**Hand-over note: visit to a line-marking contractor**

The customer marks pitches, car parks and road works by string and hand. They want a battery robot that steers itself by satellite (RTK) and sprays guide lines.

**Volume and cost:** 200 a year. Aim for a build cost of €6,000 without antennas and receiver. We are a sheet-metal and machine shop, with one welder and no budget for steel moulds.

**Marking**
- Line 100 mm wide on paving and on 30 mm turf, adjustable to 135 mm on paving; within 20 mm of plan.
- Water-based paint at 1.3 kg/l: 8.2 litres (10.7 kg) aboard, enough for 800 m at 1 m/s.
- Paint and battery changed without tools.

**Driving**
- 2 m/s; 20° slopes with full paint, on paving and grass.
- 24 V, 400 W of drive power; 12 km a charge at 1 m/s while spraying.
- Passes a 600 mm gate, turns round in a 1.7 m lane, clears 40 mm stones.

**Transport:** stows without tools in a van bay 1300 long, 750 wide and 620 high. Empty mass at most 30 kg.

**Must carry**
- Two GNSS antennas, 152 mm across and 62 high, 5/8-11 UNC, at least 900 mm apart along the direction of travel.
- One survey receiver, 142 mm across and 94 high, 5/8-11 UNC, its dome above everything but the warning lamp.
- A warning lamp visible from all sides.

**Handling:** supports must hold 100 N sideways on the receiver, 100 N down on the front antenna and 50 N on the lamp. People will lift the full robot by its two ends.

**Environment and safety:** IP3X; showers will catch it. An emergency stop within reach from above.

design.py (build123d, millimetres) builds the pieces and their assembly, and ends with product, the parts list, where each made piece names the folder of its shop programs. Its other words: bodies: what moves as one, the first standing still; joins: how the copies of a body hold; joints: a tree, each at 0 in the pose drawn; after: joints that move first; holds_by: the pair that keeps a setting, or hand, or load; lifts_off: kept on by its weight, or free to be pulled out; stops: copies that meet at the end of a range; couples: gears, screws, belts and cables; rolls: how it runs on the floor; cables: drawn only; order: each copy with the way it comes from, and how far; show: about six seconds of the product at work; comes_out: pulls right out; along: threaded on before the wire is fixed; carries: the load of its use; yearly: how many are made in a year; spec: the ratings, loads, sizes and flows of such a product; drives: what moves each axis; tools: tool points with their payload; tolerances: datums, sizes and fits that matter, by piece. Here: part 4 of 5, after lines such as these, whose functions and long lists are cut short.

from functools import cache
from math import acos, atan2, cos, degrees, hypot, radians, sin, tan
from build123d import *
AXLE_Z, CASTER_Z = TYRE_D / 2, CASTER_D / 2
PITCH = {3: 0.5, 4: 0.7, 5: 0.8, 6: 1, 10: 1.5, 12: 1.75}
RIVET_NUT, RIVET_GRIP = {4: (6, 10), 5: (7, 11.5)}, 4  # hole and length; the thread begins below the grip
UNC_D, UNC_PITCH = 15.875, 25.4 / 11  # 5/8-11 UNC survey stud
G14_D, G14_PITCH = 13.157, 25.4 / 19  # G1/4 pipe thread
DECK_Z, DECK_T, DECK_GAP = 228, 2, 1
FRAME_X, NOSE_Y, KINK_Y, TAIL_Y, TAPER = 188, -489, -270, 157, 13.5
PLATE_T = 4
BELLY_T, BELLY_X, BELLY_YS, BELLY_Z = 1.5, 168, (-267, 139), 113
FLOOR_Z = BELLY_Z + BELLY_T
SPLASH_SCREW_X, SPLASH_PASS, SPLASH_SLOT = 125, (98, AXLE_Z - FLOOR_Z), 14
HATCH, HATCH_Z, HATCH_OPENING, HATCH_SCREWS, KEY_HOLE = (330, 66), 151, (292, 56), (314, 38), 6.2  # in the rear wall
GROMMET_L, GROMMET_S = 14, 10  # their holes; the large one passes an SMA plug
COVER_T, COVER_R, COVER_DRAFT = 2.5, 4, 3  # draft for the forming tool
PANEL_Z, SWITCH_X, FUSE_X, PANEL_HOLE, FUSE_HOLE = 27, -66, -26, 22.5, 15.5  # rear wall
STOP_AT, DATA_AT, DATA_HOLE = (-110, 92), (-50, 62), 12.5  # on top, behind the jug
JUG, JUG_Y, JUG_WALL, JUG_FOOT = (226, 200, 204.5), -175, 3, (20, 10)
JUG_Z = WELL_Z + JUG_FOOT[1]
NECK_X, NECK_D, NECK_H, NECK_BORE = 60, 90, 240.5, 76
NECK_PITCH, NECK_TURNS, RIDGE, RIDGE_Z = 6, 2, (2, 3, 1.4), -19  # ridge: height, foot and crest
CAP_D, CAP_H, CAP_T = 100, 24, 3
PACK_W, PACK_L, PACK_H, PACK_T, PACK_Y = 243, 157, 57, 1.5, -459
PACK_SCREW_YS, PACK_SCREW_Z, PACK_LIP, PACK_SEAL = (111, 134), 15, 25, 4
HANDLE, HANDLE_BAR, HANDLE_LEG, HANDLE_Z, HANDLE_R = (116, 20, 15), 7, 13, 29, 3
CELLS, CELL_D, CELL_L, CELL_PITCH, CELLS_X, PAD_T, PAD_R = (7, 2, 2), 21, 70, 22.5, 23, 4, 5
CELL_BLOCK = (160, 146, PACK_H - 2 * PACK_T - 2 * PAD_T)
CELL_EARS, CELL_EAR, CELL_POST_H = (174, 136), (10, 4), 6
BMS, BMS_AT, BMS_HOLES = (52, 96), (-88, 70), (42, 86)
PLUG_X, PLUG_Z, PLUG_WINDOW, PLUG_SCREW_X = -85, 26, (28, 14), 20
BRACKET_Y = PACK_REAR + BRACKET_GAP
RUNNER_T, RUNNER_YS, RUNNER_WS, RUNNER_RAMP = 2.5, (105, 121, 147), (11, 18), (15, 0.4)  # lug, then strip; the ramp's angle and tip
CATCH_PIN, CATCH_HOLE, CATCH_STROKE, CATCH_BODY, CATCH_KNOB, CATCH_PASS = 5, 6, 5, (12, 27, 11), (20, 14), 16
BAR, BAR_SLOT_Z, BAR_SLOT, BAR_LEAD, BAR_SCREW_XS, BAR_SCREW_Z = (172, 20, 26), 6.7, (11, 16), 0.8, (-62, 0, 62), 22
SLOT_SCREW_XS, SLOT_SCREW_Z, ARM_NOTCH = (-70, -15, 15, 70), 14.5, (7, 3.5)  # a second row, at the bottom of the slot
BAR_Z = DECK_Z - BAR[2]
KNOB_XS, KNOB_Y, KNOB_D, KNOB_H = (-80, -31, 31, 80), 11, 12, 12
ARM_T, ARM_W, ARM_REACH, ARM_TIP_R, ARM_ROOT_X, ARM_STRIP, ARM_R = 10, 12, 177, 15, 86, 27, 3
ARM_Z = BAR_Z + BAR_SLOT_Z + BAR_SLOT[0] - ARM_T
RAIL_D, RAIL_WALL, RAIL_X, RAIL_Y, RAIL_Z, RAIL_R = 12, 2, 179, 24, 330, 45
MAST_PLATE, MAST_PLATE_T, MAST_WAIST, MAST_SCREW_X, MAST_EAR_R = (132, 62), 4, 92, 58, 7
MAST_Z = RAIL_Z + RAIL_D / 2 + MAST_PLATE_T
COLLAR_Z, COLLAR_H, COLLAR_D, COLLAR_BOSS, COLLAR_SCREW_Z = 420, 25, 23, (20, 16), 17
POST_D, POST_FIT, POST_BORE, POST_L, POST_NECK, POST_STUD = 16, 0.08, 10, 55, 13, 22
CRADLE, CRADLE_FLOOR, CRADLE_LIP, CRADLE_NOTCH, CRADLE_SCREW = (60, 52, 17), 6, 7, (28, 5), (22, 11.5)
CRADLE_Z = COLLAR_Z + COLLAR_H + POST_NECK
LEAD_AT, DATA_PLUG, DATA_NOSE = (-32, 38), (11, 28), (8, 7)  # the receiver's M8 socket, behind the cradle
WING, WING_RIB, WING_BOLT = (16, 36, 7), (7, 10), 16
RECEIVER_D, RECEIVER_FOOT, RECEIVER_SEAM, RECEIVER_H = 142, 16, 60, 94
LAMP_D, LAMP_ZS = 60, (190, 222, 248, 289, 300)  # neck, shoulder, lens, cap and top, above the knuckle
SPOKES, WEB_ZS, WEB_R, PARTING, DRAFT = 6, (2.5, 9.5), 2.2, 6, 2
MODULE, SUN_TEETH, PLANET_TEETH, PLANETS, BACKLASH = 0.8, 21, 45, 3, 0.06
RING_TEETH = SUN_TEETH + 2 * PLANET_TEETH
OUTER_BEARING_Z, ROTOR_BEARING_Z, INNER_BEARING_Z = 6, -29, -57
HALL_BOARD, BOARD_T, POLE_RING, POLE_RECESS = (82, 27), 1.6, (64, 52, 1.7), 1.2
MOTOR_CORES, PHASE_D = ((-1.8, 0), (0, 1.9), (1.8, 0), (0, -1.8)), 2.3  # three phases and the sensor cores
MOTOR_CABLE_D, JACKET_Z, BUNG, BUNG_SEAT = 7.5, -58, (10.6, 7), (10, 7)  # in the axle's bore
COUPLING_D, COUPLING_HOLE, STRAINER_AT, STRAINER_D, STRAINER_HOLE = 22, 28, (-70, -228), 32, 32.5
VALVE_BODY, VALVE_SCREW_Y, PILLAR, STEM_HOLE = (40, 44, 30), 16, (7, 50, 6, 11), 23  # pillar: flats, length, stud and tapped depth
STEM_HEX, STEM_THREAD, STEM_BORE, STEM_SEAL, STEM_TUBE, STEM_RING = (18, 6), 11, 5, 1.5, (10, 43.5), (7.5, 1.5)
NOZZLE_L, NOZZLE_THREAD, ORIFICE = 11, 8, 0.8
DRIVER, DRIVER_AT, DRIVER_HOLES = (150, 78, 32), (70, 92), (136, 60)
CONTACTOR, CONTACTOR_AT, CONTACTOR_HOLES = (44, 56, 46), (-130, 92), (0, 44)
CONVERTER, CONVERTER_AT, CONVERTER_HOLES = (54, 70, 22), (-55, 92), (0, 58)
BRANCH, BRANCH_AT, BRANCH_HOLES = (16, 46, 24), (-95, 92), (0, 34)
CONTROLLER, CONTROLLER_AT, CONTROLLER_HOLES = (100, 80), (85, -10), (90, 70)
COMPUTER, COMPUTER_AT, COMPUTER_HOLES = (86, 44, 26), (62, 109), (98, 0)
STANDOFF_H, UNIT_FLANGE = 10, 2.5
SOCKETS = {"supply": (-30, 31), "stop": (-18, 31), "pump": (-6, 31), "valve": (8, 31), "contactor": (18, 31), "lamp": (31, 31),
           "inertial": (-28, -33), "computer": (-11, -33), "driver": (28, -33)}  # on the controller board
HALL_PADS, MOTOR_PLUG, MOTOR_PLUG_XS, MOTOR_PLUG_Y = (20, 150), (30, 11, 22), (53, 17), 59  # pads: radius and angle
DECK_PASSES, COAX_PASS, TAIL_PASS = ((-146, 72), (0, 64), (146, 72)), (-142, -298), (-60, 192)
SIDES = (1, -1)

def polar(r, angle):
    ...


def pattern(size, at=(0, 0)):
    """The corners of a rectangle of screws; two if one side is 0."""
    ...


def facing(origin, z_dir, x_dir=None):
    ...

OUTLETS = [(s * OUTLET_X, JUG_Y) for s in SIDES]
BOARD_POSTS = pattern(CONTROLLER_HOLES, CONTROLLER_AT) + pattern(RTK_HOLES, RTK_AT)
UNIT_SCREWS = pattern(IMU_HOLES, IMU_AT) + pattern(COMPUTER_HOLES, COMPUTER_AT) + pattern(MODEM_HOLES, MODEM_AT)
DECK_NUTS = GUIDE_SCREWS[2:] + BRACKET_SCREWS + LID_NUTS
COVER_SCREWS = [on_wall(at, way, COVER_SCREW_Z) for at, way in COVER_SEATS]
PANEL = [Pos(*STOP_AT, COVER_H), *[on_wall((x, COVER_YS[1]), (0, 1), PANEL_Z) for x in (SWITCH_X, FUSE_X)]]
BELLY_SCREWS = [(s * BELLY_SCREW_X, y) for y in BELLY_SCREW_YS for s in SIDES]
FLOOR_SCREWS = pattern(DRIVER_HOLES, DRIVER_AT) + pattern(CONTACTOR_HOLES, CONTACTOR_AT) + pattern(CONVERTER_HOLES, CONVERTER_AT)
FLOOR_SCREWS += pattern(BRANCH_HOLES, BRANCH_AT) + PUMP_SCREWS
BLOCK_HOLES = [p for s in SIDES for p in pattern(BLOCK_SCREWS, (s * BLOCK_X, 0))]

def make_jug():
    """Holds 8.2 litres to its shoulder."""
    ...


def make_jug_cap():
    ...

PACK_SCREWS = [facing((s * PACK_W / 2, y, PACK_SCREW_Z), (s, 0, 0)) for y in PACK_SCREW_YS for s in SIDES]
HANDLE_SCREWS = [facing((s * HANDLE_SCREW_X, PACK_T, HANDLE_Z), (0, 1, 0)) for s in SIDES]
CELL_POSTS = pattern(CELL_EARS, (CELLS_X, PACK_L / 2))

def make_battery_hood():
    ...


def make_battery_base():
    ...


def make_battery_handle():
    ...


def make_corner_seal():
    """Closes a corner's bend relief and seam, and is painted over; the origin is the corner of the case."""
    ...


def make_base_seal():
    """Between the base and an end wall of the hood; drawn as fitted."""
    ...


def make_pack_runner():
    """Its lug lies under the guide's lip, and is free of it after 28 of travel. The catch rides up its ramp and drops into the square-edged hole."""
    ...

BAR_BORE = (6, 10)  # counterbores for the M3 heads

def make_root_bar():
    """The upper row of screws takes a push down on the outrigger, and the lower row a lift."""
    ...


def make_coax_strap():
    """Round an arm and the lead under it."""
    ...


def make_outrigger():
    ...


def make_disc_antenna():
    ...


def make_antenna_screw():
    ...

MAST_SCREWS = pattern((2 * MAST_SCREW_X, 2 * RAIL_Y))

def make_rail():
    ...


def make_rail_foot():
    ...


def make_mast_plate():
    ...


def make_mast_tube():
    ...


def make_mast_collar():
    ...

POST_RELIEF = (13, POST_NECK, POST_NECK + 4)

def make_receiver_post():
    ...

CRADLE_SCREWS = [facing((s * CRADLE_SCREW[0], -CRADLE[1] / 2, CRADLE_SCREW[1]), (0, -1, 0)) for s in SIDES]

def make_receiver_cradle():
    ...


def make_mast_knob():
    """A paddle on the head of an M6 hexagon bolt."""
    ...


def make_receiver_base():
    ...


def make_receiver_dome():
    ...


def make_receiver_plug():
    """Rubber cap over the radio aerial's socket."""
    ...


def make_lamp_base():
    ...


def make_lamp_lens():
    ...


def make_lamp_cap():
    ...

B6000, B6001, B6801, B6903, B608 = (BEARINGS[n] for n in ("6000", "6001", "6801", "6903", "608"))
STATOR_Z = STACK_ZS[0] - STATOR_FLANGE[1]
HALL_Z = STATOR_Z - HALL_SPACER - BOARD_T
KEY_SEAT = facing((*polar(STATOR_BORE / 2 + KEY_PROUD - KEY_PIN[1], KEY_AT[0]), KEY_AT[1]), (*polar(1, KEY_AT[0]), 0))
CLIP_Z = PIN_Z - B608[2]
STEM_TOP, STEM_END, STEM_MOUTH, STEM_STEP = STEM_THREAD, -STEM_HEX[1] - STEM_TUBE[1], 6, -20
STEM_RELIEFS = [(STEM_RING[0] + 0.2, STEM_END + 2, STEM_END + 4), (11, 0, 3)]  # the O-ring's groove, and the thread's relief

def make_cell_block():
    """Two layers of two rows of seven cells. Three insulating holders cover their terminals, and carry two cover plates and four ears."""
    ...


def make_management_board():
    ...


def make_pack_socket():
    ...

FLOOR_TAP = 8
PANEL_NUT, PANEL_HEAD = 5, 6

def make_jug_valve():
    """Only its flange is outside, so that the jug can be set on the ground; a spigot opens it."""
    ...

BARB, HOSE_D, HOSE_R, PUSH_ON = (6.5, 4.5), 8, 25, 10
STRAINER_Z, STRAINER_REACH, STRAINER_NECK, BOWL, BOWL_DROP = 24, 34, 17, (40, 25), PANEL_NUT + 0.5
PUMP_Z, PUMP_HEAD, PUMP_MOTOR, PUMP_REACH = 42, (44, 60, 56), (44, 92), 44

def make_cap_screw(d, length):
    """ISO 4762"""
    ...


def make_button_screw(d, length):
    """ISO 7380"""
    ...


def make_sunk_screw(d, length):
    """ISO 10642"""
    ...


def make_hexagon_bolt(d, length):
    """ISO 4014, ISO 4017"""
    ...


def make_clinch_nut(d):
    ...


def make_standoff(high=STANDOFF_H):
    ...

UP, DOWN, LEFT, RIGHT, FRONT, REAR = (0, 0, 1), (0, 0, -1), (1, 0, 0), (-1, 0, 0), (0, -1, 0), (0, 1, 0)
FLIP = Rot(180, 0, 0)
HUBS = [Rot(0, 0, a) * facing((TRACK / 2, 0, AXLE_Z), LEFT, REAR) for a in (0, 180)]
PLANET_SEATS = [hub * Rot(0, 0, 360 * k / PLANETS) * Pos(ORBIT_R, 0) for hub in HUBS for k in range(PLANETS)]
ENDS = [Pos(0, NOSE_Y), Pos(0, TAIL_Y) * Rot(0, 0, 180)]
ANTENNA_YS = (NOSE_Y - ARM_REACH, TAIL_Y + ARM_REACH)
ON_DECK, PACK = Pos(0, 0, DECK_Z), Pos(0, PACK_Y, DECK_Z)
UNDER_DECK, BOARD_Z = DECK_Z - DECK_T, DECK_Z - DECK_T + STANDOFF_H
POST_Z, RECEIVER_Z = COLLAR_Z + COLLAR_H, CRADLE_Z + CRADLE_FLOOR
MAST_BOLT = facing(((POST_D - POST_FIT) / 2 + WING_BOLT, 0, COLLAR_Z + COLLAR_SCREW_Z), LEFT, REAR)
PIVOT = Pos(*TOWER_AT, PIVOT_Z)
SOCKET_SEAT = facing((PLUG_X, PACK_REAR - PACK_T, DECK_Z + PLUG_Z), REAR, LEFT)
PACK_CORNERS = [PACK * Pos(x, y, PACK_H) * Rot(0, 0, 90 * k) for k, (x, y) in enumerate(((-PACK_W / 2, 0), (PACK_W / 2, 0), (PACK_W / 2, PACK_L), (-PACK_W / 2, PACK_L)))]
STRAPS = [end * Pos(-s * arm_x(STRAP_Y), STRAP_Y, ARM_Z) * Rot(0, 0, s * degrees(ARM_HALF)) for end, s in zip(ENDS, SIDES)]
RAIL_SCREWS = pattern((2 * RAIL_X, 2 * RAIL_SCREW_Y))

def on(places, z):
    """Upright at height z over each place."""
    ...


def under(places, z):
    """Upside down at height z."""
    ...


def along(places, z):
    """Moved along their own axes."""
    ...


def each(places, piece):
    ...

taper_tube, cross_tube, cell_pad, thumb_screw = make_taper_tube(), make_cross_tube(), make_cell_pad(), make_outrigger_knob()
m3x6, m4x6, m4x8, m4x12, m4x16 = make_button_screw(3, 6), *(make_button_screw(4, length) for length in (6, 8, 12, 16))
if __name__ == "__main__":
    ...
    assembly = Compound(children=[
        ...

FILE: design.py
        PIVOT * Pos(0, 0, LAMP_ZS[0]) * make_lamp_base(),  # Lamp base-1
        PIVOT * Pos(0, 0, LAMP_ZS[2]) * make_lamp_lens(),  # Lamp lens-1
        PIVOT * Pos(0, 0, LAMP_ZS[3]) * make_lamp_cap(),  # Lamp cap-1

        *each(on(pattern((2 * RAIL_X, 0)), DECK_Z), make_rail_foot()),  # Rail foot
        *each(on(pattern((0, 2 * RAIL_Y)), DECK_Z + PLATE_T), make_rail()),  # Rail
        *each(on(RAIL_SCREWS, DECK_Z + PLATE_T), make_button_screw(5, 16)),  # Rail screw
        Pos(0, 0, MAST_Z - MAST_PLATE_T) * make_mast_plate(),  # Mast plate-1
        *each(on(MAST_SCREWS, MAST_Z), m4x16),  # Mast screw
        Pos(0, 0, MAST_Z) * make_mast_tube(),  # Mast tube-1
        Pos(0, 0, COLLAR_Z) * make_mast_collar(),  # Mast collar-1
        MAST_BOLT * make_hexagon_bolt(6, WING_BOLT),  # Mast bolt-1
        MAST_BOLT * make_mast_knob(),  # Mast knob-1
        Pos(0, 0, POST_Z) * make_receiver_post(),  # Receiver post-1
        Pos(0, 0, CRADLE_Z) * make_receiver_cradle(),  # Receiver cradle-1
        *each([Pos(0, 0, CRADLE_Z) * at for at in CRADLE_SCREWS], make_cap_screw(4, 12)),  # Cradle screw
        Pos(0, 0, RECEIVER_Z) * make_receiver_base(),  # Receiver base-1
        Pos(0, 0, RECEIVER_Z + RECEIVER_SEAM) * make_receiver_dome(),  # Receiver dome-1
        Pos(0, 0, RECEIVER_Z + RECEIVER_H - 2) * make_receiver_plug(),  # Receiver plug-1

        PACK * make_battery_hood(),  # Battery hood-1
        PACK * Pos(0, 0, HANDLE_Z) * make_battery_handle(),  # Battery handle-1
        *each([PACK * at for at in HANDLE_SCREWS], make_button_screw(4, 10)),  # Handle screw
        SOCKET_SEAT * make_pack_socket(),  # Pack socket-1
        *each([SOCKET_SEAT * Pos(s * PLUG_SCREW_X, 0, PACK_T) for s in SIDES], m3x6),  # Socket screw
        PACK * make_battery_base(),  # Battery base-1
        *each([PACK * at * Pos(0, 0, -2 * PACK_T) * FLIP for at in PACK_SCREWS], make_clinch_nut(3)),  # Pack nut
        *each([PACK * facing((s * PACK_W / 2, 0, PACK_SCREW_Z), (s, 0, 0), REAR) for s in SIDES], make_pack_runner()),  # Pack runner
        *each(along([PACK * at for at in PACK_SCREWS], RUNNER_T), make_sunk_screw(3, 8)),  # Pack screw
        *each(PACK_CORNERS, make_corner_seal()),  # Corner seal
        *each([PACK * at for at in on(pattern((0, PACK_L - 2 * PACK_T - PACK_SEAL), (0, PACK_L / 2)), PACK_T)], make_base_seal()),  # Base seal
        *each([PACK * Pos(CELLS_X, PACK_L / 2, z) for z in (PACK_T, PACK_H - PACK_T - PAD_T)], cell_pad),  # Cell pad
        PACK * Pos(CELLS_X, PACK_L / 2, PACK_T + PAD_T) * make_cell_block(),  # Cell block-1
        *each([PACK * at for at in on(CELL_POSTS, 0)], make_standoff(CELL_POST_H)),  # Cell standoff
        *each([PACK * at for at in on(CELL_POSTS, CELL_POST_H + CELL_EAR[1])], make_button_screw(3, 8)),  # Cell screw
        *each([PACK * at for at in on(pattern(BMS_HOLES, BMS_AT), 0)], make_standoff()),  # Pack standoff
        PACK * Pos(*BMS_AT, STANDOFF_H) * make_management_board(),  # Management board-1
        *each([PACK * at for at in on(pattern(BMS_HOLES, BMS_AT), STANDOFF_H + BOARD_T)], m3x6),  # Management screw

        *each(along(ENDS, BAR_Z), make_root_bar()),  # Root bar
        *each([end * facing((x, BAR_BORE[1] - BAR[1], BAR_Z + BAR_SCREW_Z), FRONT) for end in ENDS for x in BAR_SCREW_XS], make_cap_screw(3, 30)),  # Bar screw
        *each([end * facing((x, BAR_SLOT[1] - BAR[1], BAR_Z + SLOT_SCREW_Z), FRONT) for end in ENDS for x in SLOT_SCREW_XS], make_cap_screw(3, 25)),  # Slot screw
        *each(along(ENDS, ARM_Z), make_outrigger()),  # Outrigger
        *each([end * Pos(x, -KNOB_Y, DECK_Z) for end in ENDS for x in KNOB_XS], thumb_screw),  # Outrigger knob
        *each(STRAPS, make_coax_strap()),  # Coax strap
        *each(on([(0, y) for y in ANTENNA_YS], ARM_Z + ARM_T), make_disc_antenna()),  # Disc antenna
        *each(under([(0, y) for y in ANTENNA_YS], ARM_Z), make_antenna_screw()),  # Antenna screw

        Pos(0, JUG_Y, JUG_Z) * make_jug(),  # Jug-1
        *each(on(OUTLETS, JUG_Z), make_jug_valve()),  # Jug valve
        Pos(NECK_X, JUG_Y, JUG_Z + NECK_H) * make_jug_cap(),  # Jug cap-1
    ])


# ================================================================ the product
def copies(name, count, first=1):
    return [f"{name}-{k}" for k in range(first, first + count)]


def nth(k, *names):
    return [f"{name}-{k}" for name in names]


def made(material, finish, *names, **more):
    return {name: {"folder": name.lower().replace(" ", "_"), "material": material, "finish": finish, **more} for name in names}


def standard(size, *names, **more):
    return {name: {"bought": size, **more} for name in names}


def unit(name, what, finish, grams, *threads, **more):
    return {name: {"bought": what, "finish": finish, "grams": grams, **({"threads": list(threads)} if threads else {}), **more}}


def thread(male, d, start, end, pitch=None):
    return {"male": male, "d": d, "pitch": pitch or PITCH[d], "from": start, "to": end}


def floor_threads(holes):
    return [thread(False, 4, (*p, 0), (*p, FLOOR_TAP)) for p in pattern(holes)]


def put(what, way=None, travel=40, **more):
    return {"put": [what] if isinstance(what, str) else what, **({"from": way, "travel": travel} if way else {}), **more}


def group(name, *steps):
    return {"group": name, "steps": list(steps)}


def spot(place, *point):
    return tuple((place * Pos(*point)).position)


def way_of(place, sign=1):
    return tuple(sign * Plane(place).z_dir)


def bearing(name, k):
    return nth(k, f"{name} inner", f"{name} outer")


def lead(d, finish, *corners, body="chassis"):
    """A cable along straight runs, with bends of more than three diameters' radius. A body's name among the corners holds for those after it."""
    points = []
    for corner in corners:
        if isinstance(corner, str):
            body = corner
        else:
            points.append((body, Vector(corner)))
    ways = [(b[1] - a[1]).normalized() for a, b in zip(points, points[1:])]
    through = [(*points[0], ways[0])]
    for (owner, at), a, b in zip(points[1:], ways, ways[1:]):
        reach = 3.2 * d * tan(radians(a.get_angle(b)) / 2)
        through += [(owner, at - a * reach, a), (owner, at + b * reach, b)] if reach > 0.05 else [(owner, at, a)]
    through.append((*points[-1], ways[-1]))
    return {"d": d, "finish": finish, "through": [[owner, [round(v, 2) for v in at], [round(v, 4) for v in way]] for owner, at, way in through]}


def pair(d, *corners):
    """A red and a black wire side by side."""
    points, wires = [Vector(c) for c in corners], []
    for s, colour in zip(SIDES, (RED, BLACK)):
        aside = Vector(1, 1, 1) * (s * d / 2)
        level = lambda end, inner: end + aside - (inner - end).normalized() * aside.dot((inner - end).normalized())
        wires.append(lead(d, colour, level(*points[:2]), *[p + aside for p in points[1:-1]], level(*points[:-3:-1])))
    return wires


def hop(start, *runs, end):
    """Corners of a lead that stands upright on both its terminals; each run is a height and the places that it passes."""
    corners, at = [start], start[:2]
    for z, *places in runs:
        corners += [(*p, z) for p in (at, *places)]
        at = corners[-1][:2]
    return [*corners, (*end[:2], corners[-1][2]), end]


def near(at, x=0, y=0, *z):
    return at[0] + x, at[1] + y, *z


def socket(name, z=BOARD_Z + BOARD_T):
    return CONTROLLER_AT[0] + SOCKETS[name][0], CONTROLLER_AT[1] + SOCKETS[name][1], z


def panel_terminal(k, length, x=0, y=0):
    return spot(ON_DECK * PANEL[k], x, y, -length)


GREEN, GRAPHITE, GREY = "#86b81e", "#2b2b2d", "#8b8a8c"
RED, BLACK = "red rubber", "black rubber"
FRAME_PAINT, BLACK_PAINT = f"{GRAPHITE} paint", "#111113 paint"
MOTOR = "frameless outrunner motor 84 mm, 24 slots 28 poles, 24 V 200 W, 2.1 N m"
PUMP = "diaphragm pump 24 V 40 W, 2 l/min, with relief bypass set to 3 bar, EPDM"
VALVE = "3/2 solenoid valve 24 V 8 W, G1/4, EPDM"
STRAINER = "bulkhead strainer, PP, 80 mesh, EPDM gasket"
RECEIVER = "RTK survey receiver 12 V 3 W, 5/8-11 UNC"
LAMP = "three-colour signal lamp 24 V 3 W, 60 mm"
STOP = "emergency stop switch 22 mm, latching, normally closed, 24 V 6 A, IP65"
CATCH = "index plunger M10, long, pin 5, stroke 5, spring return, stainless"
KNOB = "thumb screw M5 x 14, plastic head"
CASTER_WHEEL = "caster wheel 160 x 46, rubber on a PP core"
PLUG_THREADS = [thread(False, 3, (s * PLUG_SCREW_X, 0, 0), (s * PLUG_SCREW_X, 0, -6)) for s in SIDES]
PANEL_THREAD = lambda d: thread(True, d, (0, 0, 0), (0, 0, -COVER_T - PANEL_NUT - 3), 1.5)
NUT_THREAD = lambda d: thread(False, d, (0, 0, 0), (0, 0, PANEL_NUT), 1.5)
HANDS, PAINT_KG = ("left", "right"), 10.7  # a full jug of paint at 1.3 kg a litre
HOSES = {"Suction": ("Jug spigot-2", "Strainer body-1"), "Feed": ("Strainer body-1", "Pump head-1"), "Pressure": ("Pump head-1", "Valve body-1"),
         "Return": ("Valve body-1", "Jug spigot-1")}

PIECES = {
    **made("mild steel S235", FRAME_PAINT, "Nose tube", "Taper tube", "Left tube", "Right tube", "Tail tube", "Cross tube", "Front cross tube", "Bearer",
           "Axle plate", "Caster plate", "Nose pan", "Cover tab", "Rail", "Rail foot"),
    **made("mild steel S235", BLACK_PAINT, "Fork crown", "Fork leg"),
    **made("aluminium 5052-H32", FRAME_PAINT, "Deck", "Belly box", "Pump lid", "Rear hatch"),
    **made("aluminium 5052-H32", "aluminium", "Splash wall", "Plug bracket", "Battery base", "Backing plate"),
    **made("aluminium 5052-H32", f"{GREY} paint", "Battery hood"),
    **made("aluminium 6061-T6", f"{GREY} paint", "Battery handle"),
    **made("aluminium 6061-T6", FRAME_PAINT, "Root bar", "Outrigger", "Mast plate", "Mast tube", "Mast collar", "Receiver cradle", "Signal pole", "Swivel housing"),
    **made("aluminium 6061-T6", FRAME_PAINT, "Receiver post", threads=[thread(True, UNC_D, (0, 0, POST_RELIEF[2]), (0, 0, POST_NECK + POST_STUD), UNC_PITCH)]),
    **made("aluminium 6061-T6", BLACK_PAINT, "Hub cover"),

    **made("aluminium 6061-T6", "aluminium", "Nozzle collar", "Axle block", "Axle clamp", "Axle cap", "Stator carrier", "Rotor bell"),
    **made("aluminium A356", BLACK_PAINT, "Wheel"),
    **made("alloy steel 42CrMo4", "steel", "Axle", "Planet pin", "Sun", "Planet", "Ring gear"),
    **made("steel C45", "steel", "Planet carrier"),
    **made("stainless steel 303", "stainless steel", "Dust ring", "Swivel spacer", "Inner spacer", "Outer spacer"),
    **made("stainless steel 304", "stainless steel", "Spray screen", "Pack runner"),
    **made("stainless steel 304", "blackened steel", "Knuckle washer"),
    **made("stainless steel 303", "stainless steel", "Nozzle stem", threads=[thread(True, G14_D, (0, 0, STEM_RELIEFS[1][2]), (0, 0, STEM_TOP), G14_PITCH)]),
    **made("rubber EPDM", "black rubber", "Lid gasket"),
    **made("acetal (POM)", "black plastic", "Nozzle sleeve"),
    **made("ABS", "black plastic", "Drain pipe"),
    **made("acetal (POM)", "black plastic", "Battery guide"),
    **made("ABS", f"{GREEN} paint", "Cover"),
    **made("HDPE", "#e9e4e1 plastic", "Jug"),
    **made("PA12", f"{GREEN} plastic", "Mast knob"),
    **made("PA12", "black plastic", "Pole foot", "Pole sleeve"),
    **made("foam", "black foam", "Cell pad"),
    **made("FR4", "green plastic", "Hall board", "Controller board"),

    **unit("Tyre", "tyre 57-203 (12 1/2 x 2 1/4), puncture-proof, lugged tread", "#303032 rubber", 620, material="rubber"),
    **unit("Caster tyre", CASTER_WHEEL, "#303032 rubber", 430, material="rubber"),
    **unit("Caster core", CASTER_WHEEL, "black plastic", 110, material="PP"),
    **unit("Stator", MOTOR, "steel", 185), **unit("Winding", MOTOR, "copper", 110), **unit("Magnet ring", MOTOR, "steel", 215),
    **unit("Encoder ring", "magnetic pole ring 64 x 52, 46 pole pairs of 4 mm", "#4a3b32 plastic", 7),
    **unit("Lip seal", "shaft seal 17 x 26 x 4, NBR", "black rubber", 2, material="rubber NBR"),
    **unit("Board spacer", "nylon spacer 6 x 3.2 x 4.5", "white plastic", 0.1, material="PA6"),
    **unit("Carrier shim", "bearing shim 10 x 14 x 1.5", "steel", 0.9), **unit("Kingpin shim", "bearing shim 12 x 17 x 1", "steel", 0.9),
    **unit("Bearing spring", "wave washer 17.2 x 21 x 0.3, free height 1.4, 80 N as fitted", "steel", 0.3),
    **unit("Kingpin", "caster kingpin bolt M12 x 55, short thread, 8.8", "zinc steel", 64, thread(True, 12, (0, 0, -37), (0, 0, -55))),
    **unit("Caster bolt", "wheel axle bolt M10 x 80, short thread, 8.8", "zinc steel", 60, thread(True, 10, (0, 0, -59), (0, 0, -80))),
    **unit("Cell block", "lithium-ion cell block 7S4P 21700, 25.2 V 20 Ah, in insulating holders, with thermistor", "#3d6fb0 plastic", 2060),
    **unit("Management board", "battery management and protection board 7S 30 A, common port, with 40 A fuse", "green plastic", 70),
    **unit("Pack socket", "blind-mate battery socket, 2 poles, 40 A", "black plastic", 18, *PLUG_THREADS),
    **unit("Deck plug", "floating blind-mate battery plug, 2 poles, 40 A", "black plastic", 18, *PLUG_THREADS),
    **unit("RTK board", "dual-antenna RTK and heading board 5 V 2 W", "green plastic", 28),
    **unit("Inertial unit", "inertial unit 5 V 0.5 W", "#b3261e paint", 30),
    **unit("Computer", "Linux computer 12 V 6 W with CAN", "aluminium", 160),
    **unit("Modem", "4G and Wi-Fi modem 5 V 2 W, built-in aerials", "black plastic", 55),
    **unit("Servo driver", "two-channel servo driver 24 V, 2 x 15 A rated, 30 A peak, CAN, motor temperature inputs, short-circuit braking",
           BLACK_PAINT, 420, *floor_threads(DRIVER_HOLES)),
    **unit("Motor plug", "keyed latching motor plug, 3 x 25 A and 8 signal poles", "black plastic", 9),
    **unit("Data plug", "keyed M8 plug with screw coupling, 6 poles, IP67", "black plastic", 8, thread(True, DATA_NOSE[0], (0, 0, 0), (0, 0, 1 - DATA_NOSE[1]), 1)),
    **unit("Data socket", "keyed M8 panel socket, 6 poles, IP67", "black plastic", 8, PANEL_THREAD(DATA_HOLE - 0.5),
           thread(False, DATA_NOSE[0], (0, 0, PANEL_HEAD), (0, 0, PANEL_HEAD - DATA_NOSE[1]), 1)),
    **unit("Data nut", "panel nut M12 x 1.5", "black plastic", 1, NUT_THREAD(DATA_HOLE - 0.5)),
    **unit("Catch body", CATCH, "stainless steel", 24, thread(True, 10, (0, 0, 0), (0, 0, -CATCH_BODY[2]))), **unit("Battery catch", CATCH, "black plastic", 11),
    **unit("Contactor", "DC contactor 50 A, coil 24 V 3 W", "black plastic", 130, *floor_threads(CONTACTOR_HOLES)),
    **unit("Converter", "DC converter 24 V to 12 V 3 A", "aluminium", 110, *floor_threads(CONVERTER_HOLES)),
    **unit("Branch fuse", "blade fuse holder with 7.5 A fuse", "black plastic", 16, *floor_threads(BRANCH_HOLES)),
    **unit("Stop switch", STOP, "yellow plastic", 35, PANEL_THREAD(PANEL_HOLE - 0.5)), **unit("Stop button", STOP, "red plastic", 10),
    **unit("Main switch", "rotary main switch 22 mm, 24 V 40 A", "black plastic", 45, PANEL_THREAD(PANEL_HOLE - 0.5)),
    **unit("Fuse holder", "panel fuse holder with 30 A fuse", "black plastic", 15, PANEL_THREAD(FUSE_HOLE - 0.5)),
    **unit("Switch nut", "panel nut M22 x 1.5", "black plastic", 2, NUT_THREAD(PANEL_HOLE - 0.5)),
    **unit("Fuse nut", "panel nut M15 x 1.5", "black plastic", 1, NUT_THREAD(FUSE_HOLE - 0.5)),
    **unit("Spigot nut", "panel nut M22 x 1.5", "black plastic", 2, NUT_THREAD(COUPLING_D)),
    **unit("Strainer nut", "panel nut M32 x 1.5", "black plastic", 3, NUT_THREAD(STRAINER_D)),
    **unit("Disc antenna", "GNSS survey antenna 152 mm, TNC, 5/8-11 UNC", "#d9d9d9 plastic", 380, thread(False, UNC_D, (0, 0, 0), (0, 0, 20), UNC_PITCH)),
    **unit("Antenna screw", "low-head socket screw 5/8-11 UNC x 24", "blackened steel", 42, thread(True, UNC_D, (0, 0, -ARM_T), (0, 0, -24), UNC_PITCH)),
    **{name: {"bought": KNOB, "finish": f"{GREEN} plastic", "grams": 4, "threads": [thread(True, 5, (0, 0, 0), (0, 0, -14))]} for name in ("Outrigger knob", "Nozzle knob")},
    **unit("Receiver base", RECEIVER, f"{GREY} plastic", 560, thread(False, UNC_D, (0, 0, 0), (0, 0, POST_STUD - CRADLE_FLOOR + 3), UNC_PITCH),
           thread(False, DATA_NOSE[0], (*LEAD_AT, RECEIVER_FOOT), (*LEAD_AT, RECEIVER_FOOT + DATA_NOSE[1]), 1),
           *[thread(False, 4, *[spot(Pos(0, CRADLE_LIP, -CRADLE_FLOOR) * at, 0, 0, z) for z in (0, -9)]) for at in CRADLE_SCREWS]),
    **unit("Receiver dome", RECEIVER, "#d9d9d9 plastic", 150), **unit("Receiver plug", RECEIVER, "#4a4a4c plastic", 2),
    **unit("Lamp base", LAMP, "#d9d9d9 plastic", 60), **unit("Lamp lens", LAMP, "#9ccb22 plastic", 50), **unit("Lamp cap", LAMP, "#d9d9d9 plastic", 12),
    **unit("Jug cap", "vented canister cap 94 x 6 with liner, PP", "#e9e4e1 plastic", 42, material="PP"),
    **unit("Jug valve", "self-closing tank valve with spin-weld flange, HDPE, EPDM", "white plastic", 6, material="HDPE"),
    **unit("Jug spigot", "bulkhead coupling spigot with a groove for its seal, 6 mm tail", "white plastic", 12,
           thread(True, COUPLING_D, (0, 0, -DECK_T - 3), (0, 0, -20), 1.5), material="PP"),
    **unit("Strainer body", STRAINER, "black plastic", 35, thread(True, STRAINER_D, (0, 0, -BELLY_T), (0, 0, -STRAINER_NECK), 1.5)),
    **unit("Strainer bowl", STRAINER, "black plastic", 22, thread(False, STRAINER_D, (0, 0, 0), (0, 0, BELLY_T + BOWL_DROP - STRAINER_NECK), 1.5)),
    **unit("Strainer mesh", STRAINER, "stainless steel", 5),
    **unit("Pump motor", PUMP, "steel", 400), **unit("Pump head", PUMP, "black plastic", 140),
    **unit("Pump foot", "rubber mount 14 x 10 with M4 insert", "black rubber", 4, *floor_threads((0, 0)), material="rubber EPDM"),
    **{f"{name} hose": {"bought": "hose 8 x 6, polyether polyurethane, 8 bar", "finish": "#cfe2ee rubber", "material": "TPU", "tube": HOSE_D} for name in HOSES},
    **unit("Valve body", VALVE, "#4a4a4c plastic", 70, *floor_threads((0, 2 * VALVE_SCREW_Y)), thread(False, G14_D, (0, 0, 0), (0, 0, STEM_THREAD + 2), G14_PITCH)),
    **unit("Valve coil", VALVE, "black plastic", 110),
    **unit("Valve pillar", "hexagon spacer M4 x 50, male and female, aluminium", "aluminium", 5.5, thread(False, 4, (0, 0, 0), (0, 0, PILLAR[3])),
           thread(True, 4, (0, 0, PILLAR[1]), (0, 0, PILLAR[1] + PILLAR[2]))),
    **unit("Nozzle", "even flat fan nozzle 80 deg, size 015, G1/4, acetal", "#2f8f4e plastic", 3, thread(True, G14_D, (0, 0, 0), (0, 0, NOZZLE_THREAD), G14_PITCH),
           material="acetal (POM)"),
    **unit("Stem seal", "nylon sealing washer G1/4", "white plastic", 0.2, material="PA6"),
    **unit("Ear clamp", "ear clamp 8 mm with hook closure", "stainless steel", 1, material="stainless steel 304"),
    **unit("Coax strap", "releasable cable tie 5 mm", "black plastic", 0.5, material="PA6"),
    **unit("Pole pin", "detent pin 6 x 25 with spring ball and knob, stainless", "stainless steel", 18),
    **unit("Axle bung", "sealing insert for a 10 bore and a 7.5 mm cable", "black rubber", 0.4, material="rubber NBR"),
    **unit("Bay strip", "self-adhesive foam strip 10 x 13", "black foam", 4, material="foam"),
    **unit("Hose clip", "nylon P-clip 8 mm", "black plastic", 1, material="PA6"),
    **unit("Drain plug", "rubber drain plug 10 mm", "black rubber", 2, material="rubber EPDM"),
    **unit("Blanking plug", f"rubber blanking plug for a {KEY_HOLE} hole", "black rubber", 0.3, material="rubber EPDM"),
    **{name: {"bought": f"{kind} grommet {hole} x {sheet}", "finish": "black rubber", "material": "rubber EPDM", "grams": hole / 10}
       for name, kind, hole, sheet in (("Nose grommet", "slit rubber", GROMMET_L, DECK_T), ("Tail grommet", "slit rubber", GROMMET_L, BELLY_T),
                                       ("Spigot grommet", "rubber", COUPLING_HOLE, DECK_T))},
    **unit("Wall grommet", "slit slot grommet 14 x 1.5", "black rubber", 4, material="rubber EPDM"),
    **unit("Contactor trim", "edge trim for 2 mm sheet, EPDM, 165 long", "black rubber", 2.5, material="rubber EPDM"),
    **unit("Driver trim", "edge trim for 2 mm sheet, EPDM, 385 long", "black rubber", 5.5, material="rubber EPDM"),
    **unit("Deck seal", "self-adhesive sponge cord 3 x 3, EPDM", "black foam", 3, material="foam"),
    **unit("Wall seal", "self-adhesive closed-cell foam strip 5 x 7", "black foam", 3, material="foam"),
    **unit("Base seal", "self-adhesive closed-cell foam strip 4 x 6", "black foam", 1, material="foam"),
    **unit("Corner seal", "polyurethane seam sealant", f"{GREY} rubber", 0.4, material="rubber"),
    **unit("Lead bush", "oval cable bush 11.5 x 8, nylon", "black plastic", 0.2, material="PA6"),
    **unit("Pole bush", "sealing bush for a 10 hole and a 3 mm cable", "black rubber", 0.7, material="rubber EPDM"),
    **{name: {"bought": f"flush rivet nut M{d}, steel", "finish": "zinc steel", "grams": grams,
              "threads": [thread(False, d, (0, 0, -RIVET_GRIP), (0, 0, -RIVET_NUT[d][1]))]}
       for name, d, grams in (("Frame nut", 4, 1.1), ("Rail nut", 5, 1.6))},

    **{f"{name} {ring}": {"bought": f"BEARING {size}"} for ring in ("inner", "outer") for name, size in (
        ("Rotor bearing", 6801), ("Planet bearing", 608), ("Wheel bearing", 6000), ("Cover bearing", 6903), ("Swivel bearing", 6001), ("Caster bearing", 6000))},
    # Every screw in a tapped hole, rivet nut or clinch nut is fitted with medium threadlocker.
    **standard("ISO7380 M3x6", "Board screw", "Unit screw", "Plug screw", "Socket screw", "Management screw"),
    **standard("ISO10642 M3x8", "Pack screw"), **standard("ISO7380 M3x8", "Cell screw"), **standard("ISO2338 3x6", "Stator key"),
    **standard("ISO7380 M3x6", "Cover screw", finish="blackened steel"),
    **standard("ISO7380 M3x12", "Hall board screw"),
    **standard("ISO7380 M4x6", "Bracket screw", "Splash wall screw", "Screen screw", "Hatch screw"),
    **standard("ISO7380 M4x12", "Deck screw", "Foot screw", "Lid screw"), **standard("ISO7380 M4x12", "Belly screw", finish="blackened steel"),
    **standard("ISO7380 M4x8", "Floor screw"), **standard("ISO7380 M4x10", "Handle screw", "Clip screw"),
    **standard("ISO4762 M4x35", "Rear guide screw"), **standard("ISO4762 M4x40", "Guide screw"),
    **standard("ISO7380 M4x16", "Mast screw"), **standard("ISO7380 M4x25", "Collar screw"), **standard("ISO7380 M5x16", "Rail screw"),
    **standard("ISO4762 M3x10", "Hub screw", finish="blackened steel"),
    **unit("Bar screw", "socket cap screw M3 x 30, fully threaded, 8.8", "blackened steel", 1.9, thread(True, 3, (0, 0, 0), (0, 0, -30))),
    **unit("Slot screw", "socket cap screw M3 x 25, fully threaded, 8.8", "blackened steel", 1.6, thread(True, 3, (0, 0, 0), (0, 0, -25))),
    **standard("ISO4762 M4x12", "Cradle screw", finish="blackened steel"), **standard("ISO10642 M5x12", "Axle screw", finish="blackened steel"),
    **standard("ISO4762 M6x12", "Swivel screw"), **standard("ISO4762 M6x16", "Block screw"), **standard("ISO4762 M6x30", "Clamp screw"),
    **standard("ISO4017 M5x35", "Knuckle bolt", finish="blackened steel"), **standard(f"ISO4017 M6x{WING_BOLT}", "Mast bolt", finish="blackened steel"),
    **standard("ISO10511 M4", "Clip nut"), **standard("ISO10511 M10", "Caster nut"), **standard("ISO10511 M12", "Kingpin nut"),
    **standard("DIN315 M5", "Wing nut", finish="blackened steel"),
    **standard("CLINCH M3", "Unit nut", "Pack nut"), **standard("CLINCH M4", "Deck nut", "Splash wall nut", "Screen nut", "Hatch nut", "Foot nut"),
    **standard(f"STANDOFF M3x{STANDOFF_H}", "Board standoff", "Pack standoff"), **standard(f"STANDOFF M3x{CELL_POST_H}", "Cell standoff"),
    **standard("FOOT 20x10", "Jug foot"), **standard("FOOT 8x4.5", "Pack buffer"), **standard("ORING 7.5x1.5", "Stem O-ring"),
    **standard("DIN6799 6", "Planet clip"), **standard("ORING 92x1.5", "Hub O-ring"), **standard("ORING 9.5x2", "Spigot O-ring"),
}


def planets_of(k):
    return range(PLANETS * (k - 1) + 1, PLANETS * k + 1)


def hub_bodies(k, hand):
    return {f"{hand} wheel": nth(k, "Wheel", "Tyre", "Ring gear", "Wheel bearing outer", "Hub cover", "Cover bearing outer", "Lip seal", "Hub O-ring", "Encoder ring")
            + copies("Hub screw", SPOKES, SPOKES * (k - 1) + 1),
            f"{hand} rotor": nth(k, "Rotor bell", "Magnet ring", "Sun") + copies("Rotor bearing outer", 2, 2 * k - 1),
            **{f"planet {n}": nth(n, "Planet", "Planet bearing outer") for n in planets_of(k)}}


def hub_joints(k, hand):
    hinge = lambda name, at: {"name": name, "type": "hinge", "on": "chassis", "moves": name, "at": at, "axis": LEFT}
    return [hinge(f"{hand} wheel", spot(HUBS[k - 1], 0, 0, 0)), hinge(f"{hand} rotor", spot(HUBS[k - 1], 0, 0, ROTOR_BEARING_Z + B6801[2])),
            *[hinge(f"planet {n}", spot(PLANET_SEATS[n - 1], 0, 0, CLIP_Z + B608[2] / 2)) for n in planets_of(k)]]


def hub_couples(k, hand):
    first = planets_of(k)[0]
    return [*[{"follows": f"planet {n}", "drive": f"{hand} wheel", "ratio": RING_TEETH / PLANET_TEETH,
               "between": [f"Planet-{n}", f"Ring gear-{k}"]} for n in planets_of(k)],
            {"follows": f"{hand} rotor", "drive": f"planet {first}", "ratio": -PLANET_TEETH / SUN_TEETH, "between": [f"Sun-{k}", f"Planet-{first}"]}]


def hub_joins(k):
    # The inner rings stand still: they slide on, and are held endwise or bonded. Outer rings and magnet ring also get retaining compound
    joins = [[*nth(k, a, b), how] for a, b, how in (
        ("Lead bush", "Axle", "press"), ("Axle bung", "Axle", "press"), ("Stator carrier", "Axle", "press"), ("Stator", "Stator carrier", "glue"),
        ("Stator key", "Stator carrier", "glue"), ("Magnet ring", "Rotor bell", "press"), ("Sun", "Rotor bell", "press"),
        ("Ring gear", "Wheel", "press"), ("Wheel bearing outer", "Wheel", "press"),
        ("Tyre", "Wheel", "press"), ("Cover bearing outer", "Hub cover", "press"), ("Lip seal", "Hub cover", "press"), ("Encoder ring", "Hub cover", "glue"))]
    for n in (2 * k - 1, 2 * k):
        joins += [[f"Rotor bearing outer-{n}", f"Rotor bell-{k}", "press"], [f"Rotor bearing inner-{n}", f"Axle-{k}", "glue"]]
    for n in planets_of(k):
        joins += [[f"Planet pin-{n}", f"Planet carrier-{k}", "press"], [*nth(n, "Planet bearing outer", "Planet"), "press"],
                  [*nth(n, "Planet clip", "Planet pin"), "snap"]]
    return joins


def hub_steps(k, hand):
    out, inward, three = way_of(HUBS[k - 1]), way_of(HUBS[k - 1], -1), 3 * k - 2
    planets = []
    for n in planets_of(k):
        planets += [group(f"planet {n}", put(f"Planet-{n}"), put(bearing("Planet bearing", n), inward)), put(f"@planet {n}", inward),
                    put(f"Planet clip-{n}", tuple(-Plane(PLANET_SEATS[n - 1]).x_dir), 12)]
    return [group(
        f"{hand} drive",
        put(f"Axle-{k}"), put(f"Lead bush-{k}", DOWN, 15),
        group(f"{hand} stator", put(f"Stator carrier-{k}"), put(f"Stator key-{k}", way_of(HUBS[k - 1] * KEY_SEAT), 10),
              put(nth(k, "Stator", "Winding"), out), put(copies("Board spacer", 3, three), inward),
              put(f"Hall board-{k}", inward), put(copies("Hall board screw", 3, three), inward)),
        put(f"@{hand} stator", out, 70), put(f"Axle bung-{k}", inward), put(f"Bearing spring-{k}", inward, 70),
        group(f"{hand} rotor", put(f"Rotor bell-{k}"), put(f"Sun-{k}", out), *[put(bearing("Rotor bearing", n), inward) for n in (2 * k - 1, 2 * k)],
              put(f"Magnet ring-{k}", inward)),
        put(f"@{hand} rotor", out, 70),
        group(f"{hand} carrier", put(f"Planet carrier-{k}"), put(copies("Planet pin", 3, three), inward), *planets),
        put(f"@{hand} carrier", out), put(f"Carrier shim-{k}", out),
        group(f"{hand} wheel", put(f"Wheel-{k}"), put(bearing("Wheel bearing", k), inward), put(f"Ring gear-{k}", inward), put(f"Tyre-{k}", out, 60)),
        put(f"@{hand} wheel", out, 60),
        group(f"{hand} hub cover", put(f"Hub cover-{k}"), put(bearing("Cover bearing", k), out, 50), put(f"Lip seal-{k}", inward),
              put(f"Encoder ring-{k}", out, 50), put(f"Hub O-ring-{k}", out)),
        put(f"@{hand} hub cover", inward, 100), put(copies("Hub screw", SPOKES, SPOKES * (k - 1) + 1), inward),
        put(f"Axle cap-{k}", out), put(f"Axle screw-{k}", out)),
        put(f"@{hand} drive", DOWN, 180), put(f"Axle clamp-{k}", DOWN), put(copies("Clamp screw", 4, 4 * k - 3), DOWN)]


def hub_leads(k):
    """Three phases and the sensor cores join one cable in the axle's bore, which runs through the splash wall to its plug."""
    hub, side, z, (r, angle) = HUBS[k - 1], SIDES[k - 1], STATOR_Z - 1.9, HALL_PADS
    leads, x = [], side * SPLASH_PASS[0]
    for colour, (dx, dy) in zip(("yellow rubber", "green rubber", "blue rubber"), MOTOR_CORES):
        inside = [spot(hub, 5 * dx, -23, z), spot(hub, dx, -12, z)] if dx else [spot(hub, 0, -24, z)]
        leads.append(lead(PHASE_D, colour, *inside, spot(hub, dx, dy, z), spot(hub, dx, dy, JACKET_Z)))
    round_axle = [spot(hub, *polar(13, a), z - 1) for a in (180, 215, 250)]
    sensors = lead(1.8, BLACK, spot(hub, *polar(r, angle), HALL_Z + BOARD_T), *round_axle, spot(hub, *MOTOR_CORES[3], z - 2), spot(hub, *MOTOR_CORES[3], JACKET_Z))
    cable = lead(MOTOR_CABLE_D, BLACK, spot(hub, 0, 0, JACKET_Z), (x, 0, AXLE_Z), (x, MOTOR_PLUG_Y, AXLE_Z),
                 (MOTOR_PLUG_XS[k - 1] + side * MOTOR_PLUG[0] / 2, MOTOR_PLUG_Y, AXLE_Z))
    return [*leads, sensors, cable]


WELDS = [("Mast tube-1", "Mast plate-1"), ("Mast tube-1", "Mast collar-1"), ("Fork leg-1", "Fork crown-1"), ("Fork leg-2", "Fork crown-1"),
         ("Nose tube-1", "Taper tube-1"), ("Nose tube-1", "Taper tube-2"), ("Taper tube-1", "Left tube-1"), ("Taper tube-2", "Right tube-1"),
         ("Left tube-1", "Tail tube-1"), ("Right tube-1", "Tail tube-1"),
         *[(cross, side) for cross in copies("Cross tube", 3) for side in nth(1, "Left tube", "Right tube")],
         *[(piece, taper) for piece in nth(1, "Front cross tube", "Nose pan") for taper in copies("Taper tube", 2)],
         *[(bearer, piece) for bearer in copies("Bearer", 2) for piece in nth(1, "Nose tube", "Front cross tube", "Caster plate")],
         *[(plate, cross) for plate in copies("Axle plate", 2) for cross in copies("Cross tube", 2, 2)],
         *zip(copies("Cover tab", len(COVER_SCREWS)), nth(1, "Left tube", "Right tube", "Front cross tube", "Front cross tube", "Tail tube", "Tail tube")),
         *[(rail, foot) for rail in copies("Rail", 2) for foot in copies("Rail foot", 2)], *[(valve, "Jug-1") for valve in copies("Jug valve", 2)]]
RIVETED = [*zip(copies("Frame nut", 16), [tube for tube in copies("Cross tube", 3) + ["Front cross tube-1"] for _ in SIDES] + nth(1, "Left tube", "Right tube") * 4),
           *zip(copies("Rail nut", 4), nth(1, "Left tube", "Left tube", "Right tube", "Right tube"))]
PRESSED_IN = {"Deck-1": copies("Deck nut", len(DECK_NUTS)) + copies("Unit nut", len(UNIT_SCREWS)) + copies("Board standoff", len(BOARD_POSTS))
              + nth(1, "Contactor trim", "Driver trim", "Nose grommet"),
              "Battery base-1": copies("Pack nut", 4) + copies("Pack standoff", 4) + copies("Cell standoff", 4),
              "Backing plate-1": copies("Foot nut", 4), "Pole foot-1": ["Pole bush-1"],
              "Belly box-1": copies("Screen nut", 4) + copies("Hatch nut", 4) + ["Tail grommet-1", "Drain plug-1"] + copies("Blanking plug", len(BLOCK_HOLES)),
              "Splash wall-1": copies("Splash wall nut", 2) + copies("Wall grommet", 2),
              "Pump lid-1": copies("Spigot grommet", 2), "Servo driver-1": copies("Motor plug", 2),
              "Pump motor-1": copies("Pump foot", 4),
              "Swivel housing-1": copies("Swivel bearing outer", 2), "Caster core-1": copies("Caster bearing outer", 2)}
GLUED = [("Signal pole-1", "Pole sleeve-1"), ("Signal pole-1", "Lamp base-1"), ("Mast knob-1", "Mast bolt-1"), ("Knuckle bolt-1", "Pole foot-1"),
         ("Cell pad-1", "Battery base-1"), ("Cell pad-1", "Cell block-1"), ("Cell pad-2", "Cell block-1"), ("Bay strip-1", "Cover-1"),
         ("Drain pipe-1", "Cover-1"), ("Deck seal-1", "Deck-1"), ("Wall seal-1", "Splash wall-1"),
         *[(piece, host) for name, count, host in (("Jug foot", 4, "Cover-1"), ("Pack buffer", 2, "Plug bracket-1"), ("Corner seal", 4, "Battery hood-1"),
                                                   ("Base seal", 2, "Battery base-1")) for piece in copies(name, count)]]
PACK_TRAVEL = PACK_Y - (NOSE_Y - KNOB_Y + KNOB_D / 2)

ORDER = [
    group("frame", put("Left tube-1"), put("Tail tube-1", UP), put("Right tube-1", UP), put(copies("Taper tube", 2), UP), put("Nose tube-1", UP),
          put(copies("Cross tube", 3) + ["Front cross tube-1"], UP), put(copies("Bearer", 2), UP), put(copies("Cover tab", len(COVER_SCREWS)), UP),
          put(copies("Axle plate", 2) + ["Caster plate-1"], DOWN), put("Nose pan-1", DOWN)),
    put("@frame"), put(copies("Frame nut", 8) + copies("Rail nut", 4), UP), put(copies("Frame nut", 8, 9), DOWN),
    group("caster", put("Swivel housing-1"), put(bearing("Swivel bearing", 1), DOWN), put("Swivel spacer-1", UP), put(bearing("Swivel bearing", 2), UP),
          put("Dust ring-1", DOWN), group("fork", put("Fork crown-1"), put(copies("Fork leg", 2), DOWN)), put("@fork", DOWN), put("Kingpin-1", DOWN, 120),
          put("Kingpin shim-1", UP), put("Kingpin nut-1", UP),
          group("caster wheel", put(nth(1, "Caster core", "Caster tyre")), put(bearing("Caster bearing", 2), RIGHT), put("Inner spacer-1", LEFT, 50),
                put(bearing("Caster bearing", 1), LEFT),
                put("Outer spacer-1", LEFT), put("Outer spacer-2", RIGHT)),
          put("@caster wheel", DOWN, 120), put("Caster bolt-1", RIGHT, 90), put("Caster nut-1", LEFT)),
    put("@caster", DOWN, 60), put(copies("Swivel screw", 4), UP),
    put(copies("Axle block", 2), DOWN), put(copies("Block screw", 8), UP),
    *hub_steps(1, "left"), *hub_steps(2, "right"),
    group("deck", put("Deck-1"), put(copies("Deck nut", len(DECK_NUTS)) + copies("Unit nut", len(UNIT_SCREWS)) + copies("Board standoff", len(BOARD_POSTS)), DOWN),
          put(nth(1, "Contactor trim", "Driver trim", "Nose grommet", "Deck seal"), UP),
          put(nth(1, "Controller board", "RTK board", "Inertial unit", "Computer", "Modem"), UP),
          put(copies("Board screw", len(BOARD_POSTS)) + copies("Unit screw", len(UNIT_SCREWS)), UP),
          group("plug bracket", put("Plug bracket-1"), put("Deck plug-1", REAR, 60), put(copies("Plug screw", 2) + copies("Pack buffer", 2), FRONT)),
          put("@plug bracket", UP), put(copies("Bracket screw", 3), UP, 50)),
    put("@deck", UP, 150), put(copies("Deck screw", 6), UP), put(copies("Battery guide", 2), UP),
    put(copies("Guide screw", 2) + copies("Rear guide screw", 2), UP, 50),
    group("belly", put("Belly box-1"), put(copies("Screen nut", 4), UP, 110), put(copies("Hatch nut", 4), FRONT), put("Tail grommet-1", REAR), put("Drain plug-1", DOWN),
          put(copies("Blanking plug", len(BLOCK_HOLES)), DOWN), put("Hose clip-1", UP, 100), put("Clip screw-1", LEFT), put("Clip nut-1", RIGHT, 15),
          group("splash wall", put("Splash wall-1"), put(copies("Splash wall nut", 2), UP), put(copies("Wall grommet", 2), UP, 60), put("Wall seal-1", FRONT)),
          put("@splash wall", UP, 110), put(copies("Splash wall screw", 2), DOWN),
          put(nth(1, "Servo driver", "Contactor", "Converter", "Branch fuse", "Strainer body"), UP, 120),
          group("valve", put(nth(1, "Valve body", "Valve coil")), put("Stem seal-1", DOWN), put("Nozzle stem-1", DOWN), put("Stem O-ring-1", DOWN),
                put(copies("Valve pillar", 2), DOWN)),
          put("@valve", UP, 110), group("nozzle", put("Nozzle sleeve-1"), put("Nozzle-1", DOWN)), put("@nozzle", DOWN, 60),
          put("Nozzle collar-1", DOWN, 60), put(copies("Collar screw", 2), DOWN), put("Nozzle knob-1", LEFT, 20),
          group("pump", put(nth(1, "Pump motor", "Pump head")), put(copies("Pump foot", 4), DOWN)), put("@pump", UP, 110),
          put(copies("Floor screw", len(FLOOR_SCREWS)), DOWN),
          *[put(f"{name} hose-1", UP, 110) for name in HOSES], put(copies("Ear clamp", 6, 2), in_place="opened"),
          put("Strainer nut-1", DOWN), put("Strainer mesh-1", DOWN, 70), put("Strainer bowl-1", DOWN),
          put(copies("Spray screen", 2), DOWN), put(copies("Screen screw", 4), DOWN)),
    put("@belly", DOWN, 220), put(copies("Belly screw", len(BELLY_SCREWS)), DOWN),
    put(copies("Motor plug", 2), UP, 90), put("Rear hatch-1", REAR), put(copies("Hatch screw", 4), REAR),
    group("cover", put("Cover-1"), put("Drain pipe-1", DOWN), put(copies("Jug foot", 4), UP, 80), put("Bay strip-1", DOWN, 80),
          put(nth(1, "Stop switch", "Stop button", "Data socket"), UP, 60), put(["Switch nut-1", "Data nut-1"], DOWN, 50),
          put(nth(1, "Main switch", "Fuse holder"), way_of(PANEL[1]), 60), put(["Switch nut-2", "Fuse nut-1"], way_of(PANEL[1], -1), 40),
          group("backing", put("Backing plate-1"), put(copies("Foot nut", 4), DOWN)), put("@backing", DOWN, 80),
          put("Pole foot-1", UP), put(copies("Foot screw", 4) + ["Pole bush-1"], UP, 60),
          group("signal pole", put("Pole sleeve-1"), put("Signal pole-1", UP), put(nth(1, "Lamp base", "Lamp lens", "Lamp cap"), UP)),
          put("@signal pole", REAR), put("Knuckle bolt-1", FRONT, 50), put("Knuckle washer-1", REAR), put("Wing nut-1", REAR), put("Pole pin-1", FRONT)),
    put("@cover", UP, 140),
    *[put(f"Cover screw-{k + 1}", way_of(at), 12) for k, at in enumerate(COVER_SCREWS)],
    # These two hoses are pushed on and clamped while the lid is held above the well's floor
    group("pump lid", put("Pump lid-1"), put(copies("Spigot grommet", 2), UP), put(copies("Jug spigot", 2), UP, 50), put(copies("Spigot nut", 2), DOWN, 50),
          put(copies("Spigot O-ring", 2), UP)),
    put("Lid gasket-1", UP, 80), put("@pump lid", UP, 110), put(["Ear clamp-1", "Ear clamp-8"], in_place="opened"), put(copies("Lid screw", 4), UP, 80),
    group("rails", put(copies("Rail foot", 2)), put(copies("Rail", 2), UP)), put("@rails", UP, 120), put(copies("Rail screw", 4), UP),
    group("mast", put("Mast plate-1"), put("Mast tube-1", UP), put("Mast collar-1", UP)), put("@mast", UP),
    put(copies("Mast screw", 4), UP),
    group("receiver", put(nth(1, "Receiver base", "Receiver dome", "Receiver plug")), put("Receiver cradle-1", DOWN), put(copies("Cradle screw", 2), FRONT),
          put("Receiver post-1", DOWN)),
    put("@receiver", UP, 70), put("Data plug-1", UP, 15), put("Data plug-2", DOWN, 15),
    group("mast knob", put("Mast bolt-1"), put("Mast knob-1", LEFT)), put("@mast knob", LEFT),
    group("battery",
          group("battery base", put("Battery base-1"), put(copies("Pack standoff", 4) + copies("Cell standoff", 4), DOWN), put(["Pack nut-1", "Pack nut-3"], RIGHT, 15),
                put(["Pack nut-2", "Pack nut-4"], LEFT, 15),
                put(nth(1, "Management board", "Cell pad"), UP), put(copies("Management screw", 4), UP), put("Cell block-1", UP),
                put(copies("Cell screw", 4), UP, 60), put(["Cell pad-2"] + copies("Base seal", 2), UP, 60)),
          put("@battery base"),
          group("battery hood", put("Battery hood-1"), put(copies("Corner seal", 4), in_place="poured"), put("Battery handle-1", FRONT),
                put(copies("Handle screw", 2), REAR, 20),
                put("Pack socket-1", FRONT, 20), put(copies("Socket screw", 2), REAR)),
          put("@battery hood", UP, 70), put("Pack runner-1", LEFT), put("Pack runner-2", RIGHT),
          put(["Pack screw-1", "Pack screw-3"], LEFT), put(["Pack screw-2", "Pack screw-4"], RIGHT)),
    put("@battery", FRONT, 200), put(nth(1, "Catch body", "Battery catch"), RIGHT, 60),
    *[step for k, way in ((1, FRONT), (2, REAR)) for step in (
        put(f"Root bar-{k}", way), put(copies("Bar screw", 3, 3 * k - 2) + copies("Slot screw", 4, 4 * k - 3), way, 50),
        group(f"outrigger {k}", put(f"Outrigger-{k}"), put(f"Disc antenna-{k}", UP), put(f"Antenna screw-{k}", DOWN)),
        put(f"@outrigger {k}", way), put(copies("Outrigger knob", 4, 4 * k - 3), UP, 18), put(f"Coax strap-{k}", in_place="tied"))],
    group("jug", put("Jug-1"), put(copies("Jug valve", 2), DOWN)), put("@jug", UP, 100),
    put("Jug cap-1", UP, CAP_H + 2, lead=NECK_PITCH, at=(NECK_X, JUG_Y, JUG_Z + NECK_H)),
]

# Supply rails; "24 V" is 21 to 29.4 V from the pack
#   24 V battery, 30 A: cell block > management board > blind-mate plug > fuse > main switch > contactor and branch fuse.
#   24 V branch, 7.5 A: branch fuse > converter and controller board (10 A plugs). The pack is charged off the robot, through its socket.
#   24 V drives, 17 A rated, 30 A peak: contactor > servo driver (4 mm2) > three phases of each motor (1.5 mm2, 10 A rated, 12 A peak).
#   24 V behind the stop button, 2.6 A at full charge: controller board > pump (2 A, with a 5 A slow fuse of its own), and behind a 1.5 A fuse
#     the contactor's coil (0.15 A) and the valve (0.4 A). Each has its own switched output, pulsed down to a mean of 24 V.
#     A shunt reads the pump's current: a stalled pump is switched off, and one that runs dry halts the job.
#   24 V logic and lamp, 0.25 A behind a 1 A fuse: the controller board's regulators and three switched outputs.
#   12 V, 3 A: converter > computer > data socket > receiver; the computer's 5 V ports feed the RTK board and the modem.
#   5 V: the controller board's regulator feeds the inertial unit; the servo driver feeds each Hall board and reads its latches, encoder and thermistor.
#   The controller board talks CAN to the driver and the computer. Pressing the stop button drops the contactor, stops the pump and shuts the valve.
# The motors have no brakes: the driver holds the robot while it has power, and shorts their phases when it loses it. There is no fan.
# Power terminals are screwed from above, through the deck's windows. Each motor's plug is crimped on once its cable is through the axle.
# Plugs at the controller board: supply JST VH, stop button JST NV, pump Molex Micro-Fit 3.0 (thin-wall wire, 0.75 mm2), inertial unit JST PH,
#   the others JST XH. Like plugs have the same pin-out
# Thin black leads are multi-core. The small plugs on the boards, and the loops that let the cover be laid aside, are left undrawn
RIGHT_PASS, MID_PASS, LEFT_PASS = DECK_PASSES
CONTACTOR_TOP, CONVERTER_TOP, COMPUTER_TOP = FLOOR_Z + CONTACTOR[2] + 8, FLOOR_Z + CONVERTER[2] + 8, DECK_Z + COMPUTER[2] + 4
DRIVER_TOP, SMA_TOP, COAX_Z = FLOOR_Z + DRIVER[2] + 18, BOARD_Z + 11, BAR_Z - 2
TAIL_X, TAIL_AT = PLUG_X - PLUG_WINDOW[0] / 2 - 1, BRACKET_Y + 11.5

TNC_Z, BRANCH_TOP, PUMP_END = ARM_Z + ARM_T + 13, FLOOR_Z + BRANCH[2], -PUMP_HEAD[0] / 2 - PUMP_MOTOR[1]


def in_pack(d, finish, *corners):
    return lead(d, finish, *[spot(PACK, *c) for c in corners], body="battery")


def pack_leads():
    (x, y), cells, top = BMS_AT, CELLS_X - CELL_BLOCK[0] / 2, STANDOFF_H + 6
    front, rear, back = y - BMS[1] / 2 + 6, y + BMS[1] / 2 - 6, PACK_L - PACK_T - 18
    leads = [in_pack(3, "white rubber", (cells, 10, 30), (x + 18, 10, 30), (x + 18, 40, 30), (x + 18, 40, top + 2))]  # cell taps and thermistor
    for s, colour in zip(SIDES, (RED, BLACK)):
        leads += [in_pack(4, colour, (cells, PACK_L / 2, 40 - 4 * s), (x + 6 * s, PACK_L / 2, 40 - 4 * s), (x + 6 * s, front, 40 - 4 * s), (x + 6 * s, front, top)),
                  in_pack(4, colour, (x + 6 * s, rear, top), (x + 6 * s, rear, 29.5), (PLUG_X + 6 * s, back, 29.5))]
    return leads


def power_leads():
    fuse_in, fuse_out, switch_in, switch_out = (panel_terminal(k, 38, x) for k, x in ((2, -3), (2, 3), (1, -5), (1, 5)))
    plus, minus, level = DECK_Z + PLUG_Z + 3, DECK_Z + PLUG_Z - 3, fuse_in[2]
    stud_in, stud_out, zero = near(CONTACTOR_AT, -13, -18, CONTACTOR_TOP), near(CONTACTOR_AT, 12, -18, CONTACTOR_TOP), near(RIGHT_PASS, -1, -4.5)
    return [lead(4, RED, (TAIL_X, TAIL_AT, plus), (-134, TAIL_AT, plus), (-134, 58, plus), (fuse_in[0], 58, level), fuse_in),
            lead(4, RED, fuse_out, (fuse_out[0], 84, level), (switch_in[0], 84, level), switch_in),
            lead(4, RED, switch_out, (switch_out[0], stud_in[1], level), (*stud_in[:2], level), stud_in),
            lead(4, RED, *hop(stud_out, (189,), end=near(DRIVER_AT, -54, -18, DRIVER_TOP))),
            lead(4, BLACK, (TAIL_X, TAIL_AT, minus), (-134, TAIL_AT, minus), (-134, 0, minus), (*zero, minus), (*zero, 178), (DRIVER_AT[0] - 64, zero[1], 178),
                 (DRIVER_AT[0] - 64, zero[1], DRIVER_TOP)),
            lead(2, RED, *hop(near(stud_in, 1, 3.5, CONTACTOR_TOP), (178, near(stud_in, 1, 18), near(BRANCH_AT, -14)), end=near(BRANCH_AT, 0, 16, BRANCH_TOP))),
            lead(2, RED, *hop(near(BRANCH_AT, 0, -16, BRANCH_TOP), (162,), end=near(CONVERTER_AT, -10, -20, CONVERTER_TOP))),
            lead(2, BLACK, *hop(near(CONVERTER_AT, 11, -18, CONVERTER_TOP), (172,), end=near(DRIVER_AT, -64, -16, DRIVER_TOP))),
            *pair(2, *hop(near(CONVERTER_AT, 0, -20, CONVERTER_TOP), (184, near(MID_PASS, -3, -2.5)), (255,), end=socket("supply"))),
            *pair(2, *hop(near(CONVERTER_AT, 0, 20, CONVERTER_TOP), (195, near(MID_PASS, -1.5, 3.5)), (272,), end=near(COMPUTER_AT, -25, 0, COMPUTER_TOP)))]
